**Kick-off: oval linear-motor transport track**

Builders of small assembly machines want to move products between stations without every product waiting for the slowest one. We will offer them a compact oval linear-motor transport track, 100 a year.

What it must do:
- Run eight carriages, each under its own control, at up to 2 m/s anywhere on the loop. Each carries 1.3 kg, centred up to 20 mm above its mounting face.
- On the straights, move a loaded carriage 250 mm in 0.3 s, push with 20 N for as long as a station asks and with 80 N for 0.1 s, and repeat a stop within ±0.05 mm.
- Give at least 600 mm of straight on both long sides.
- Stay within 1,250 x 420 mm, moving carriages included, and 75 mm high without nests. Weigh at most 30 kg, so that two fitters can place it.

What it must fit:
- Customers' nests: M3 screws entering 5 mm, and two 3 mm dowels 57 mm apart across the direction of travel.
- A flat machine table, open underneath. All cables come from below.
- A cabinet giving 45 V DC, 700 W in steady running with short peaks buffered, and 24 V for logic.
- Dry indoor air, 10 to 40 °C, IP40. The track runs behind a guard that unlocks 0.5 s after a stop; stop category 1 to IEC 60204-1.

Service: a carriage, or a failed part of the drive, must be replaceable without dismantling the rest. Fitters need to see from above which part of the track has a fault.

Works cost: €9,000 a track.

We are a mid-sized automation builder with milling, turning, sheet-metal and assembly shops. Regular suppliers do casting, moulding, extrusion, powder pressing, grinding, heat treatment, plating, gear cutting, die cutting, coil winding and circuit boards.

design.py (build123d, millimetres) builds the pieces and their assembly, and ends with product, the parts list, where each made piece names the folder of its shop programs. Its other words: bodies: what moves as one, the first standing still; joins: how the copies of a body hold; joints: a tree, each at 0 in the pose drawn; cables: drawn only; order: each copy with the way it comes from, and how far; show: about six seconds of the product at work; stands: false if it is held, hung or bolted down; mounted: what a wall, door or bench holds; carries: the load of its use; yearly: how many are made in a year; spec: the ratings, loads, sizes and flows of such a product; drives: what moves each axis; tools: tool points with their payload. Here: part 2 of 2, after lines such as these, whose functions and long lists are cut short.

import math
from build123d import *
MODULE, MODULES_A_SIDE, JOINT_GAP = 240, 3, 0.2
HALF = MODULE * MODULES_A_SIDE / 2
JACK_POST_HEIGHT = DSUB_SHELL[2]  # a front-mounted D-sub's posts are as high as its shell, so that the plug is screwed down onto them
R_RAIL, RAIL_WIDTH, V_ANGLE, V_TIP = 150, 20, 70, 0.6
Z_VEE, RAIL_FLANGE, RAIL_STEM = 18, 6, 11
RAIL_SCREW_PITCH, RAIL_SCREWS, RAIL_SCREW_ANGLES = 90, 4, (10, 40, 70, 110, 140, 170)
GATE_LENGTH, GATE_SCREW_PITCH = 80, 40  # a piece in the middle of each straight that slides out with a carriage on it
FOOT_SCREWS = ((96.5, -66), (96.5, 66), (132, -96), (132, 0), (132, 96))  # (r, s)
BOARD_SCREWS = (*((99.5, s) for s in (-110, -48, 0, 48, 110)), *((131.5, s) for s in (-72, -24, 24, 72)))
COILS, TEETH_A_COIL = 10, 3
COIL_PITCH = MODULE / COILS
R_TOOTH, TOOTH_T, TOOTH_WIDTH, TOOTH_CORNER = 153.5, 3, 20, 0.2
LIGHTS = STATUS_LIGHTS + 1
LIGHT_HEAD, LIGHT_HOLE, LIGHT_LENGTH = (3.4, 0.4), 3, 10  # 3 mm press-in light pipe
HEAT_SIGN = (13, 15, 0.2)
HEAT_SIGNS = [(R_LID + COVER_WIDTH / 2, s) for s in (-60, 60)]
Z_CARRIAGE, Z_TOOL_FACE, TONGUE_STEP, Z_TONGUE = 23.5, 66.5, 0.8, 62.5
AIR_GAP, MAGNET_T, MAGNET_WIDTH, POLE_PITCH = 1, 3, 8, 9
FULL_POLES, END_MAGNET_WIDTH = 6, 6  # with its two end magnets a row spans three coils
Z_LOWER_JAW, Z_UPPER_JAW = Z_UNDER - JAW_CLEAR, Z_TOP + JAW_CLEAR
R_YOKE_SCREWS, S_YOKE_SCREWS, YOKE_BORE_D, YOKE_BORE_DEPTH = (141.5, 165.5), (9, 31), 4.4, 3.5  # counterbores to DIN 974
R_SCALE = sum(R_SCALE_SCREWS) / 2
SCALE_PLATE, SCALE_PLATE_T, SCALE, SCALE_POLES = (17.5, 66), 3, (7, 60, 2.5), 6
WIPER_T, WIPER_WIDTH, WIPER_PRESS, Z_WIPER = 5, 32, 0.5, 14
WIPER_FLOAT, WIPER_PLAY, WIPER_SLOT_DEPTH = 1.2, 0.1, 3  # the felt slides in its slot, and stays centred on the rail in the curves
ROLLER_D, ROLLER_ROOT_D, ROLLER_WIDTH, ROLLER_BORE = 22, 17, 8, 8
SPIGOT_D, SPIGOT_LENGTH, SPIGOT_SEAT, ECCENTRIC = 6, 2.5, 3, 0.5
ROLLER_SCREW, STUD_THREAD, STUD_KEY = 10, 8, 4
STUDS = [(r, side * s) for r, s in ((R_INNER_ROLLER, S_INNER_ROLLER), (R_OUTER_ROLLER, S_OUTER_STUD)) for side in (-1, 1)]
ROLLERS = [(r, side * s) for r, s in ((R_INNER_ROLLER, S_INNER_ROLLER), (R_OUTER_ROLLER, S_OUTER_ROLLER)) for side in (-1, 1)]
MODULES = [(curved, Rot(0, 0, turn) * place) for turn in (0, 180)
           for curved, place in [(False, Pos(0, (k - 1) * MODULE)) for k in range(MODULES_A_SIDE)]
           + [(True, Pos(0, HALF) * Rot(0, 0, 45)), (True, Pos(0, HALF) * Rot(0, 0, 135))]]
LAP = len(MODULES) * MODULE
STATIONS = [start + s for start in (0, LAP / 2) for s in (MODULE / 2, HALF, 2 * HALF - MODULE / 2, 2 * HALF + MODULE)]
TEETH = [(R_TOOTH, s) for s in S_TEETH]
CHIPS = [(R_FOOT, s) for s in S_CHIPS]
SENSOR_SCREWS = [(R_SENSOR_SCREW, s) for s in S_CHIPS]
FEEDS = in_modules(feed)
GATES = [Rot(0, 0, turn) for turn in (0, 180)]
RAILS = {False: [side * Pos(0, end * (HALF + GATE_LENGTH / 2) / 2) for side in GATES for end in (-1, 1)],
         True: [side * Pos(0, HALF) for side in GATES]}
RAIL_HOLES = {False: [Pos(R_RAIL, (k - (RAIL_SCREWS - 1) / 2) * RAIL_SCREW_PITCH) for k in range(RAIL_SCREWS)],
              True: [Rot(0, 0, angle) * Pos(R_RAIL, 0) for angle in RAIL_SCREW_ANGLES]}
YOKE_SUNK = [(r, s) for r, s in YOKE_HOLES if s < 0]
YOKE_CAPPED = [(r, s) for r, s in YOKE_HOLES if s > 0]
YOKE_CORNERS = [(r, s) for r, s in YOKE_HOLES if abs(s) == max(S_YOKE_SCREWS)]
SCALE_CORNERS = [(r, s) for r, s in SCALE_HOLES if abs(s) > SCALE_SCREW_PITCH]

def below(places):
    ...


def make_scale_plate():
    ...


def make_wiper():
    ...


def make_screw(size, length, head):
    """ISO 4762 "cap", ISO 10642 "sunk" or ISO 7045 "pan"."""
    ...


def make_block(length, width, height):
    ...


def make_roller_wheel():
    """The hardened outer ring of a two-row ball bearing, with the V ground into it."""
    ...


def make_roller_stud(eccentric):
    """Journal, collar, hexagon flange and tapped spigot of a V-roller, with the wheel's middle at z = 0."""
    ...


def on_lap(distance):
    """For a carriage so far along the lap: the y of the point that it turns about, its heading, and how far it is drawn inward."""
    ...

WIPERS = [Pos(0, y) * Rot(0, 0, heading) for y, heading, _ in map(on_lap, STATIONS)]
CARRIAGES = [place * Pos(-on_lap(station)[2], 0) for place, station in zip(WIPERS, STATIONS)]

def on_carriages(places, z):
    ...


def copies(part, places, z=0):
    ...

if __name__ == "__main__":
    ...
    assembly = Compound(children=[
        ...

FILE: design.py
        *copies(make_screw(2, 8, "sunk"), below(on_carriages(YOKE_CORNERS, Z_CARRIAGE))),  # Lower yoke screw
        *copies(make_screw(2, 8, "sunk"), on_carriages(YOKE_SUNK, Z_TOOL_FACE)),  # Upper yoke screw
        *copies(make_screw(2, 5, "cap"), on_carriages(YOKE_CAPPED, Z_TOOL_FACE - YOKE_BORE_DEPTH)),  # Yoke cap screw
        *copies(make_scale_plate(), CARRIAGES, Z_TONGUE - SCALE_PLATE_T),  # Scale plate
        *copies(make_block(*SCALE), on_carriages([(R_SCALE, 0)], Z_TONGUE - SCALE_PLATE_T - SCALE[2])),  # Magnetic scale
        *copies(make_screw(2, 6, "cap"), below(on_carriages(SCALE_CORNERS, Z_TONGUE - SCALE_PLATE_T))),  # Scale screw
        *copies(make_roller_stud(0), on_carriages(ROLLERS[:2], Z_VEE)),  # Concentric stud
        *copies(make_roller_stud(ECCENTRIC), [c * Pos(r, s, Z_VEE) * Rot(0, 0, 180 * (s > 0)) for c in CARRIAGES for r, s in ROLLERS[2:]]),  # Eccentric stud
        *copies(make_roller_wheel(), on_carriages(ROLLERS[:2], Z_VEE)),  # Inner wheel
        *copies(make_roller_wheel(), on_carriages(ROLLERS[2:], Z_VEE)),  # Outer wheel
        *copies(make_screw(4, ROLLER_SCREW, "cap"), on_carriages(STUDS, Z_LOWER_JAW)),  # Roller screw
        *copies(make_wiper(), [place * Pos(R_RAIL, WIPER_T / 2) * Rot(90, 0, 0) for place in WIPERS]),  # Wiper
    ])


# ---------------------------------------------------------------- the product

def share(piece, each, k):
    """The copies of a piece that belong to module, carriage or gate k."""
    return [f"{piece}-{k * each + j + 1}" for j in range(each)]


def own(piece, k):
    """Module k's copy of a piece that comes straight and curved."""
    curved = MODULES[k][0]
    return f"{'Curved' if curved else 'Straight'} {piece}-{sum(m[0] == curved for m in MODULES[:k + 1])}"


def xyz(vector):
    return [round(v, 3) for v in vector]


def way(place, x, y, z):
    """A direction in a module or carriage, as it lies in the product."""
    return xyz((place * Pos(x, y, z)).position - place.position)


def put(names, side=None, travel=30):
    names = [names] if isinstance(names, str) else names
    return {"put": names, "from": side, "travel": travel} if side else {"put": names}


ABOVE, BELOW = [0, 0, 1], [0, 0, -1]
WITHDRAW = 80  # how far a carriage moves to clear the slab


def module_steps(k):
    sub = lambda name: f"{name} {k + 1}"
    return {"group": sub("module"), "steps": [
        put(own("housing", k)),
        put(own("deck", k), ABOVE),
        put(share("Deck screw", 2 * COILS, k), ABOVE),
        put(share("Tooth", len(TEETH), k), BELOW),
        put(share("Coil", COILS, k), BELOW),
        {"put": [own("potting", k)], "in_place": "poured"},
        put(share("Gap pad", len(CHIPS), k), BELOW),
        {"group": sub("drive"), "steps": [
            put(own("drive board", k)),
            put(share("Power chip", len(CHIPS), k) + share("Stack socket", 1, k) + share("Coil socket", 2 * COILS, k), ABOVE),
            put(share("Feed socket", 1, k), BELOW)]},
        put("@" + sub("drive"), BELOW),
        put(share("Board screw", len(BOARD_SCREWS), k), BELOW),
        put(own("foot", k), BELOW),
        put(share("Foot screw", len(FOOT_SCREWS), k), BELOW, 40),
        put(own("liner", k), ABOVE),
        {"group": sub("sensors"), "steps": [put(own("sensor board", k)), put(share("Stack header", 1, k), BELOW)]},
        put("@" + sub("sensors"), ABOVE),
        put(share("Sensor screw", len(SENSOR_SCREWS), k), ABOVE),
        put(own("lid", k), ABOVE),
        put(share("Lid screw", 4, k), ABOVE),
        put(own("cover", k), ABOVE),
        put(share("Heat sign", len(HEAT_SIGNS), k), ABOVE),
        put(share("Light pipe", LIGHTS, k), ABOVE)]}


def rollers_of(k):
    return list(zip(share("Concentric stud", 2, k) + share("Eccentric stud", 2, k), share("Inner wheel", 2, k) + share("Outer wheel", 2, k)))


def magnet_rows(k):
    """Carriage k's lower and upper row."""
    return [share(name, FULL_POLES, k) + share("End magnet", 2, 2 * k + row) for row, name in enumerate(("Lower magnet", "Upper magnet"))]


def carriage_steps(k):
    sub = lambda name: f"{name} {k + 1}"
    inward, (lower, upper) = way(CARRIAGES[k], -1, 0, 0), share("Yoke", 2, k)
    return {"group": sub("carriage"), "steps": [
        put(share("Carriage body", 1, k)),
        {"group": sub("lower magnets"), "steps": [put(lower), put(magnet_rows(k)[0], ABOVE)]},
        put("@" + sub("lower magnets"), inward, WITHDRAW),
        put(share("Lower yoke screw", 4, k), BELOW),
        {"group": sub("upper magnets"), "steps": [put(upper), put(magnet_rows(k)[1], BELOW)]},
        put("@" + sub("upper magnets"), inward, WITHDRAW),
        put(share("Upper yoke screw", 4, k) + share("Yoke cap screw", 4, k), ABOVE),
        {"group": sub("scale"), "steps": [put(share("Scale plate", 1, k)), put(share("Magnetic scale", 1, k), BELOW)]},
        put("@" + sub("scale"), BELOW, 50),
        put(share("Scale screw", 4, k), BELOW, 50),
        *[put(list(roller), BELOW) for roller in rollers_of(k)],
        put(share("Roller screw", 4, k), ABOVE, 60),
        put(share("Wiper", 1, k), BELOW)]}


def assembly_order():
    """Rails and modules are lowered onto the base, the carriages come in through the gates, and the feeds from below."""
    def rails(curved):
        first = len(RAILS[False]) * RAIL_SCREWS * curved
        return [put(share("Curved rail" if curved else "Straight rail", len(RAILS[curved]), 0), ABOVE),
                put([f"Rail screw-{first + n + 1}" for n in range(len(RAILS[curved]) * len(RAIL_HOLES[curved]))], ABOVE)]

    def modules(curved):
        return [step for k, module in enumerate(MODULES) if module[0] == curved
                for step in (module_steps(k), put(f"@module {k + 1}", ABOVE, WITHDRAW), put(share("Module screw", 2, k), BELOW))]

    steps = [put("Base plate-1"), put(share("Module dowel", 2 * len(MODULES), 0), ABOVE), *rails(True), *modules(True)]
    for end, k in enumerate((3, 7)):
        run_on = {"at": xyz(RAILS[True][end].position), "axis": ABOVE, "angle": 112}
        steps += [carriage_steps(k), {**put(f"@carriage {k + 1}", ABOVE, WITHDRAW), "turn": run_on}]
    steps += rails(False) + modules(False)
    for gate, middle in enumerate((1, 5)):
        outward = way(GATES[gate], WITHDRAW, 0, 0)
        for k in (middle - 1, middle + 1):
            steps += [carriage_steps(k), {"put": [f"@carriage {k + 1}"], "path": [xyz(-CARRIAGES[k].position), outward]}]
        steps += [{"group": f"gate {gate + 1}", "steps": [put(f"Gate rail-{gate + 1}"), carriage_steps(middle),
                                                          put(f"@carriage {middle + 1}", [0, 1, 0], GATE_LENGTH)]},
                  {"put": [f"@gate {gate + 1}"], "path": [outward]}, put(share("Gate screw", 2, gate), BELOW)]
    for k in range(len(FEEDS)):
        steps += [{"group": f"feed {k + 1}", "steps": [put(share("Feed connector", 1, k)), put(share("Feed card", 1, k), ABOVE)]},
                  put(f"@feed {k + 1}", BELOW, 50)]
    return steps + [put(share("Jack post", 2 * len(FEEDS), 0), BELOW), put("Earth washer-1", BELOW), put("Earth screw-1", BELOW)]


def joins():
    pairs = []
    for k in range(len(MODULES)):
        resin, board, shell = own("potting", k), own("drive board", k), own("housing", k)
        pairs += [[part, resin, "glue"] for part in [shell] + share("Tooth", len(TEETH), k) + share("Coil", COILS, k)]
        pairs += [[part, board, "solder"] for piece, each in (("Coil socket", 2 * COILS), ("Power chip", len(CHIPS)), ("Feed socket", 1), ("Stack socket", 1))
                  for part in share(piece, each, k)]
        pairs += [[pad, shell, "glue"] for pad in share("Gap pad", len(CHIPS), k)] + [[own("cover", k), own("lid", k), "glue"]]
        pairs += [[f"Stack header-{k + 1}", own("sensor board", k), "solder"], [f"Feed connector-{k + 1}", f"Feed card-{k + 1}", "solder"]]
        pairs += [[sign, own("cover", k), "glue"] for sign in share("Heat sign", len(HEAT_SIGNS), k)]
        pairs += [[pipe, shell, "press"] for pipe in share("Light pipe", LIGHTS, k)]
        pairs += [[dowel, "Base plate-1", "press"] for dowel in share("Module dowel", 2, k)]
    for k in range(len(CARRIAGES)):
        pairs += [[magnet, yoke, "glue"] for row, yoke in zip(magnet_rows(k), share("Yoke", 2, k)) for magnet in row]
        pairs.append([f"Magnetic scale-{k + 1}", f"Scale plate-{k + 1}", "glue"])
    return pairs


ON_A_CARRIAGE = {"Carriage body": 1, "Yoke": 2, "Lower magnet": FULL_POLES, "Upper magnet": FULL_POLES, "End magnet": 4,
                 "Lower yoke screw": 4, "Upper yoke screw": 4, "Yoke cap screw": 4, "Scale plate": 1, "Magnetic scale": 1, "Scale screw": 4,
                 "Concentric stud": 2, "Eccentric stud": 2, "Roller screw": 4}


def bodies():
    found = {"track": ["Base plate-1"]}
    for k in range(len(CARRIAGES)):
        found[f"carriage {k + 1}"] = [name for piece, each in ON_A_CARRIAGE.items() for name in share(piece, each, k)]
        found[f"wiper {k + 1}"] = share("Wiper", 1, k)
        found.update({f"roller {k + 1}{letter}": [wheel] for letter, (_, wheel) in zip("abcd", rollers_of(k))})
    return found


def joints():
    found = []
    for k, place in enumerate(CARRIAGES):
        name, (y, heading, draw) = f"carriage {k + 1}", on_lap(STATIONS[k])
        after = {f"{name}.turn": 90} if heading % 180 else {f"{name}.slide": (-HALF if heading else HALF) - y}
        found += [{"name": name, "type": "turn-slide", "on": "track", "moves": name, "at": [0, y, Z_VEE], "axis": [0, 1, 0],
                   "about": ABOVE, "range": {"slide": [-HALF - y, HALF - y], "turn": [0, 360]}, "after": after},
                  {"name": f"draw {k + 1}", "type": "slide", "on": name, "moves": f"wiper {k + 1}", "axis": way(place, 1, 0, 0),
                   "at": xyz((place * Pos(R_RAIL, 0, Z_CARRIAGE + WIPER_SLOT_DEPTH / 2)).position), "range": xyz([-draw, WIPER_FLOAT - draw])}]
        found += [{"name": f"roller {k + 1}{letter}", "type": "hinge", "on": name, "moves": f"roller {k + 1}{letter}",
                   "at": xyz((place * Pos(r, s, Z_VEE)).position), "axis": ABOVE} for letter, (r, s) in zip("abcd", ROLLERS)]
    return found


# A tooth carries 0.1 mWb, so that a coil of 240 turns gives up to 8.3 N/A. All three coils under a carriage push: 30 N or more at 2.6 A,
# and at 11 A 100 N in the weakest place and 129 N on average; cogging is 7 N. The two rows pull with 200 N each, against each other.
# A coil gets 22 V against its star point: enough for 30 N at 2 m/s (17 V induced, 1.6 ohm, 2.6 mH), and for 100 N up to 0.5 m/s.
THRUST, PEAK_THRUST, SPEED, CURVE_SHARE, PAYLOAD = 30, 100, 2000, 0.8, 1.3
BUS_VOLTS, FEED_FUSE = 45, 25  # 48 V supplies, trimmed so that braking stays under the power chips' 50 V


def drives():
    def nearest_coil(station, curved):
        coils = [n for n in range(len(MODULES) * COILS) if MODULES[n // COILS][0] == curved]
        return f"Coil-{min(coils, key=lambda n: abs(math.remainder((n + 0.5) * COIL_PITCH - station, LAP))) + 1}"

    found, lever = [], CURVE_SHARE * R_TOOTH / 1000
    for k, station in enumerate(STATIONS):
        name, (lower, upper) = f"carriage {k + 1}", (row[FULL_POLES // 2] for row in magnet_rows(k))
        found += [{"joint": f"{name}.slide", "with": f"{name}.turn", "by": [nearest_coil(station, False), upper],
                   "rated": THRUST, "peak": PEAK_THRUST, "speed": SPEED},
                  {"joint": f"{name}.turn", "with": f"{name}.slide", "by": [nearest_coil(station, True), lower],
                   "rated": round(THRUST * lever, 1), "peak": round(PEAK_THRUST * lever), "speed": SPEED * 90 / MODULE}]
    return found


def show():
    stride, queue = 100, 90
    close, swing = MODULE - queue, 2 * stride
    script = [((stride, stride, stride, swing), 0.6),
              ((stride + close, stride, stride, 0), 0.6),
              ((-stride, -stride - close, -stride - 2 * close, stride), 0.9),
              ((-stride, -stride - close, stride, 0), 0.7),
              ((-stride, stride + close, stride, stride), 0.7),
              ((stride + 2 * close, stride + close, stride, swing), 0.7),
              ((0, 0, 0, 0), 0.8)]
    steps, rolling = [], (ROLLER_ROOT_D / 2 + V_TIP + ROLLER_D / 2) / 2
    for travels, seconds in script:
        move = {}
        for k, (station, gone) in enumerate(zip(STATIONS, 2 * travels)):
            moved = [now - start for now, start in zip(on_lap(station + gone), on_lap(station))]
            move.update(zip((f"carriage {k + 1}.slide", f"carriage {k + 1}.turn"), xyz(moved)))
            move.update({f"roller {k + 1}{letter}": round(math.degrees(gone / math.copysign(rolling, r - R_RAIL)))
                         for letter, (r, _) in zip("abcd", ROLLERS)})
        steps += [{"move": move, "seconds": seconds}, {"move": {}, "seconds": 0.15}]
    return steps


def made(name, material, finish):
    return {name: {"folder": name.lower().replace(" ", "_"), "material": material, "finish": finish}}


def both(name, material, finish):
    return {**made(f"Straight {name}", material, finish), **made(f"Curved {name}", material, finish)}


def roller(kind):
    """At 2 m/s in a curve a carriage with its payload centred at the tool face rolls with 2 N m: 57 N along each wheel's axis, 80 N and 270 MPa on a flank,
    and 0.01 at the tool face. With the payload centred 20 higher it is 2.7 N m, and 80 N along each axis. The eccentrics are set until the carriage drags 4 N on the gate rail."""
    return f"V guide roller 22 x 8, 70 degrees, hardened steel, sealed two-row ball bearing, 600 N radial, 190 N axial, {kind} stud"


def magnet(width):
    """Poles alternate along a row, and a north pole faces a south pole across the slab."""
    return {"bought": f"block magnet {TOOTH_WIDTH} x {width} x {MAGNET_T}, NdFeB N48H", "material": "NdFeB", "finish": "nickel",
            "grams": round(TOOTH_WIDTH * width * MAGNET_T * 0.0075, 1)}


def stud_thread(eccentric):
    top = Z_CARRIAGE - Z_VEE + SPIGOT_LENGTH
    return [{"male": False, "d": 4, "pitch": 0.7, "from": [0, eccentric, top], "to": [0, eccentric, top - STUD_THREAD]}]


ALUMINIUM, BLACK, RAIL_STEEL = "aluminium 6061-T6", "#2b2b2c anodised aluminium", "alloy steel 42CrMo4"
RESIN = {"bought": "heat-conducting epoxy potting resin for stators, 3 W/mK, thermal class H", "material": "epoxy resin", "finish": "black plastic"}

product = {
    "name": "Oval linear motor transport track",
    "yearly": 100,
    "pieces": {
        **made("Base plate", ALUMINIUM, BLACK),
        **both("rail", RAIL_STEEL, "steel"),
        **made("Gate rail", RAIL_STEEL, "steel"),
        **both("housing", ALUMINIUM, BLACK),
        **both("foot", ALUMINIUM, BLACK),
        **both("deck", "phenolic laminate", "#343435 plastic"),
        **both("lid", ALUMINIUM, BLACK),
        **both("cover", "PET", "#454e56 plastic"),
        **both("liner", "PET", "white plastic"),
        **both("drive board", "FR4", "green plastic"),
        **both("sensor board", "FR4", "green plastic"),
        **made("Feed card", "FR4", "green plastic"),
        **made("Tooth", "sintered steel", "steel"),
        **made("Carriage body", ALUMINIUM, "anodised aluminium"),
        **made("Yoke", "mild steel S235", "blackened steel"),
        **made("Scale plate", "mild steel S235", "blackened steel"),
        **made("Wiper", "felt", "grey felt"),
        "Straight potting": RESIN,
        "Curved potting": RESIN,
        "Coil": {"bought": "motor coil, wound to order on a two-pin former, 240 turns of 0.45 mm enamelled wire (grade 1), thermal class H, 1.6 ohm, 2.6 A, 11 A peak",
                 "material": "copper", "finish": "copper", "grams": 22},
        "Power chip": {"bought": "DRV8432 motor driver chip, four half bridges, 50 V, 12 A peak, 2 W", "finish": "black plastic", "grams": 2},
        # Drawn as squeezed, to 0.8
        "Gap pad": {"bought": "thermal putty pad 11 x 16 x 1.5, self-adhesive", "material": "silicone", "finish": "#7fa8d0 rubber"},
        "Feed socket": {"bought": "power card-edge socket 2 x 8, 2.54 mm, keyed, 9 A a contact", "material": "PBT-GF30 V0", "finish": "black plastic"},
        "Coil socket": {"bought": "pin receptacle for 1 mm pins, solder mount, open bottom, 11 A", "material": "brass", "finish": "gold"},
        "Stack socket": {"bought": "pin socket 2 x 6, 1.27 mm, surface mount", "finish": "black plastic"},
        "Stack header": {"bought": "pin header 2 x 6, 1.27 mm, surface mount", "finish": "black plastic"},
        "Light pipe": {"bought": f"press-in light pipe 3 mm x {LIGHT_LENGTH}, barbed, for a 3 mm hole", "material": "PC", "finish": "#2fe03a plastic"},
        "Heat sign": {"bought": f"hot-surface sign ISO 7010-W017, self-adhesive film, {HEAT_SIGN[1]} wide", "material": "PET", "finish": "#f2c500 plastic"},
        "Feed connector": {"bought": "D-sub 7W2 connector, straddle mount, 48 V 40 A", "material": "steel", "finish": "zinc steel", "grams": 12},
        "Jack post": {"bought": f"D-sub jack post M3, 5 across flats, {JACK_POST_HEIGHT} high", "material": "brass", "finish": "nickel",
                      "threads": [{"male": True, "d": 3, "pitch": 0.5, "from": [0, 0, 0], "to": [0, 0, -5]}]},
        "Lower magnet": magnet(MAGNET_WIDTH),
        "Upper magnet": magnet(MAGNET_WIDTH),
        "End magnet": magnet(END_MAGNET_WIDTH),
        # Its 10 mm poles are read from 4.5 away: 120 mT, against 0.5 mT from a coil at peak current, or 0.013 of travel.
        "Magnetic scale": {"bought": f"magnetic scale {SCALE[1]} x {SCALE[0]} x {SCALE[2]}, {SCALE_POLES} poles, sintered NdFeB",
                           "material": "NdFeB", "finish": "nickel", "grams": 8},
        "Concentric stud": {"bought": roller("concentric"), "material": "steel", "finish": "steel", "threads": stud_thread(0)},
        "Inner wheel": {"bought": roller("concentric"), "material": "steel", "finish": "steel", "grams": 14},
        "Eccentric stud": {"bought": roller("eccentric"), "material": "steel", "finish": "steel", "threads": stud_thread(ECCENTRIC)},
        "Outer wheel": {"bought": roller("eccentric"), "material": "steel", "finish": "steel", "grams": 14},
        # The screws of the rails, the modules and the carriages go in with medium threadlocker.
        "Rail screw": {"bought": "ISO4762 M4x12"},
        "Gate screw": {"bought": "ISO4762 M4x12"},
        "Deck screw": {"bought": "ISO10642 M2x5", "finish": "stainless steel"},
        "Lid screw": {"bought": "ISO10642 M2x5", "finish": "stainless steel"},
        "Board screw": {"bought": "ISO7045 M2.5x6"},
        "Sensor screw": {"bought": "ISO7045 M2x4", "finish": "stainless steel"},
        "Foot screw": {"bought": "ISO10642 M3x8"},
        "Module dowel": {"bought": "ISO2338 4x20"},
        "Module screw": {"bought": "ISO4762 M5x16"},
        "Earth washer": {"bought": "ISO7089 M4"},
        "Earth screw": {"bought": "ISO4762 M4x6"},
        "Lower yoke screw": {"bought": "ISO10642 M2x8", "finish": "stainless steel"},
        "Upper yoke screw": {"bought": "ISO10642 M2x8", "finish": "stainless steel"},
        "Yoke cap screw": {"bought": "ISO4762 M2x5", "finish": "blackened steel"},
        "Scale screw": {"bought": "ISO4762 M2x6", "finish": "stainless steel"},
        "Roller screw": {"bought": f"ISO4762 M4x{ROLLER_SCREW}"},
    },
    "stands": False,
    "mounted": ["Base plate-1"],  # screwed to the machine's table by its two rows of M4 holes
    "bodies": bodies(),
    "joins": joins(),
    "joints": joints(),
    "drives": drives(),
    "tools": [{"on": f"Carriage body-{k + 1}", "at": xyz(place.position), "payload_kg": PAYLOAD}
              for k, place in enumerate(on_carriages([(R_RAIL, 0)], Z_TOOL_FACE))],
    "carries": [{"on": ["Carriage body-1"], "newtons": round(PAYLOAD * 9.81)}],
    # Supply. The cabinet (controller, fuses, braking resistor, contactors) has a cable to each of the ten D-subs in the base's underside.
    #   48 V (set to BUS_VOLTS): 15 A running in all, and 12 A more for a tenth of a second for each carriage at peak thrust, 111 A for
    #   all eight. A module's ten coils draw 40 A at most, or 19 A rms with such a peak every half second. Each feed is fused by itself
    #   at 25 A slow, and has 4 mm2 cores, 40 A contacts, and six 9 A fingers a pole; no current passes from module to module.
    #   24 V, 1.5 A in all, fused at 2 A and buffered for a second: one pin of each feed. A drive board makes 12 V for its gates and 3.3 V from it.
    #   Coils: ten a module, plugged into the drive board; one half bridge (limited to 11.6 A) and one shunt with its amplifier each.
    #   Pull-downs hold every half bridge low while a drive board's controller starts or is in reset.
    #   Bus: each drive board measures its own, reports it when it is missing, and shorts its coils above 51 V, so that
    #   a braking carriage cannot charge a module whose fuse or contactor has opened.
    #   Heat: each drive board follows every coil's temperature from its shunt's current and the thermistor at the stator's wall.
    #   At 165 C, as under a jammed carriage, it takes that coil's current away and reports a fault.
    #   Position: a row of Hall sensors in each module reads the carriages' scales; they hang on the stack header.
    #   Lights: five diodes on each drive board, under the pipes in the rim. The one that stands apart is lit only while the hottest coil is
    #   below the burn threshold of bare metal; after a restart it stays dark until a coil at 165 C would have cooled that far.
    #   Data: RS-485 from the controller to each module, two pins of its feed.
    #   Stop, category 1: on the button, the guard's door or a power cut the controller ramps all carriages down, in 0.12 m and 0.12 s
    #   from full speed, or 0.15 m and 0.15 s in a curve; it always keeps that way free ahead of each. After 0.2 s, or at once on a fault, the stop line (one pin of each
    #   feed) drops. Without software, this holds every half bridge low and so shorts the coils: 60 N at 2 m/s, which stops a loaded
    #   carriage in 0.08 m. The contactors open the 48 V at 0.3 s, and the guard's door stays locked until 0.5 s.
    #   Carriages can pinch, so the machine that takes the track needs that guard. There are no friction brakes and no fans.
    #   Earth: a ring lug under the earth screw; masked threads and screw seats carry it on to the rails, feet, housings and D-subs.
    "cables": [],  # every connection inside the track is from board to board
    # Service. The machine's table is open under the feeds and under the screws of modules and gates. Two screws free a gate, which slides
    # outward with the carriage that stands on it, a plastic shim in each air gap; on the bench it is the gauge for the eccentrics.
    # With the carriages pushed aside, a module lifts off its dowels and its card after two screws; its drive board pulls off the coils' pins.
    # The cover strip peels off the lid's screws, and is renewed with its signs; so is the heat-sink compound on a foot that has been lifted.
    "order": assembly_order(),
    "show": show(),
    "spec": {"grams": 26000, "size": [1094, 376, 66.5], "volts": BUS_VOLTS, "watts": 700},
}
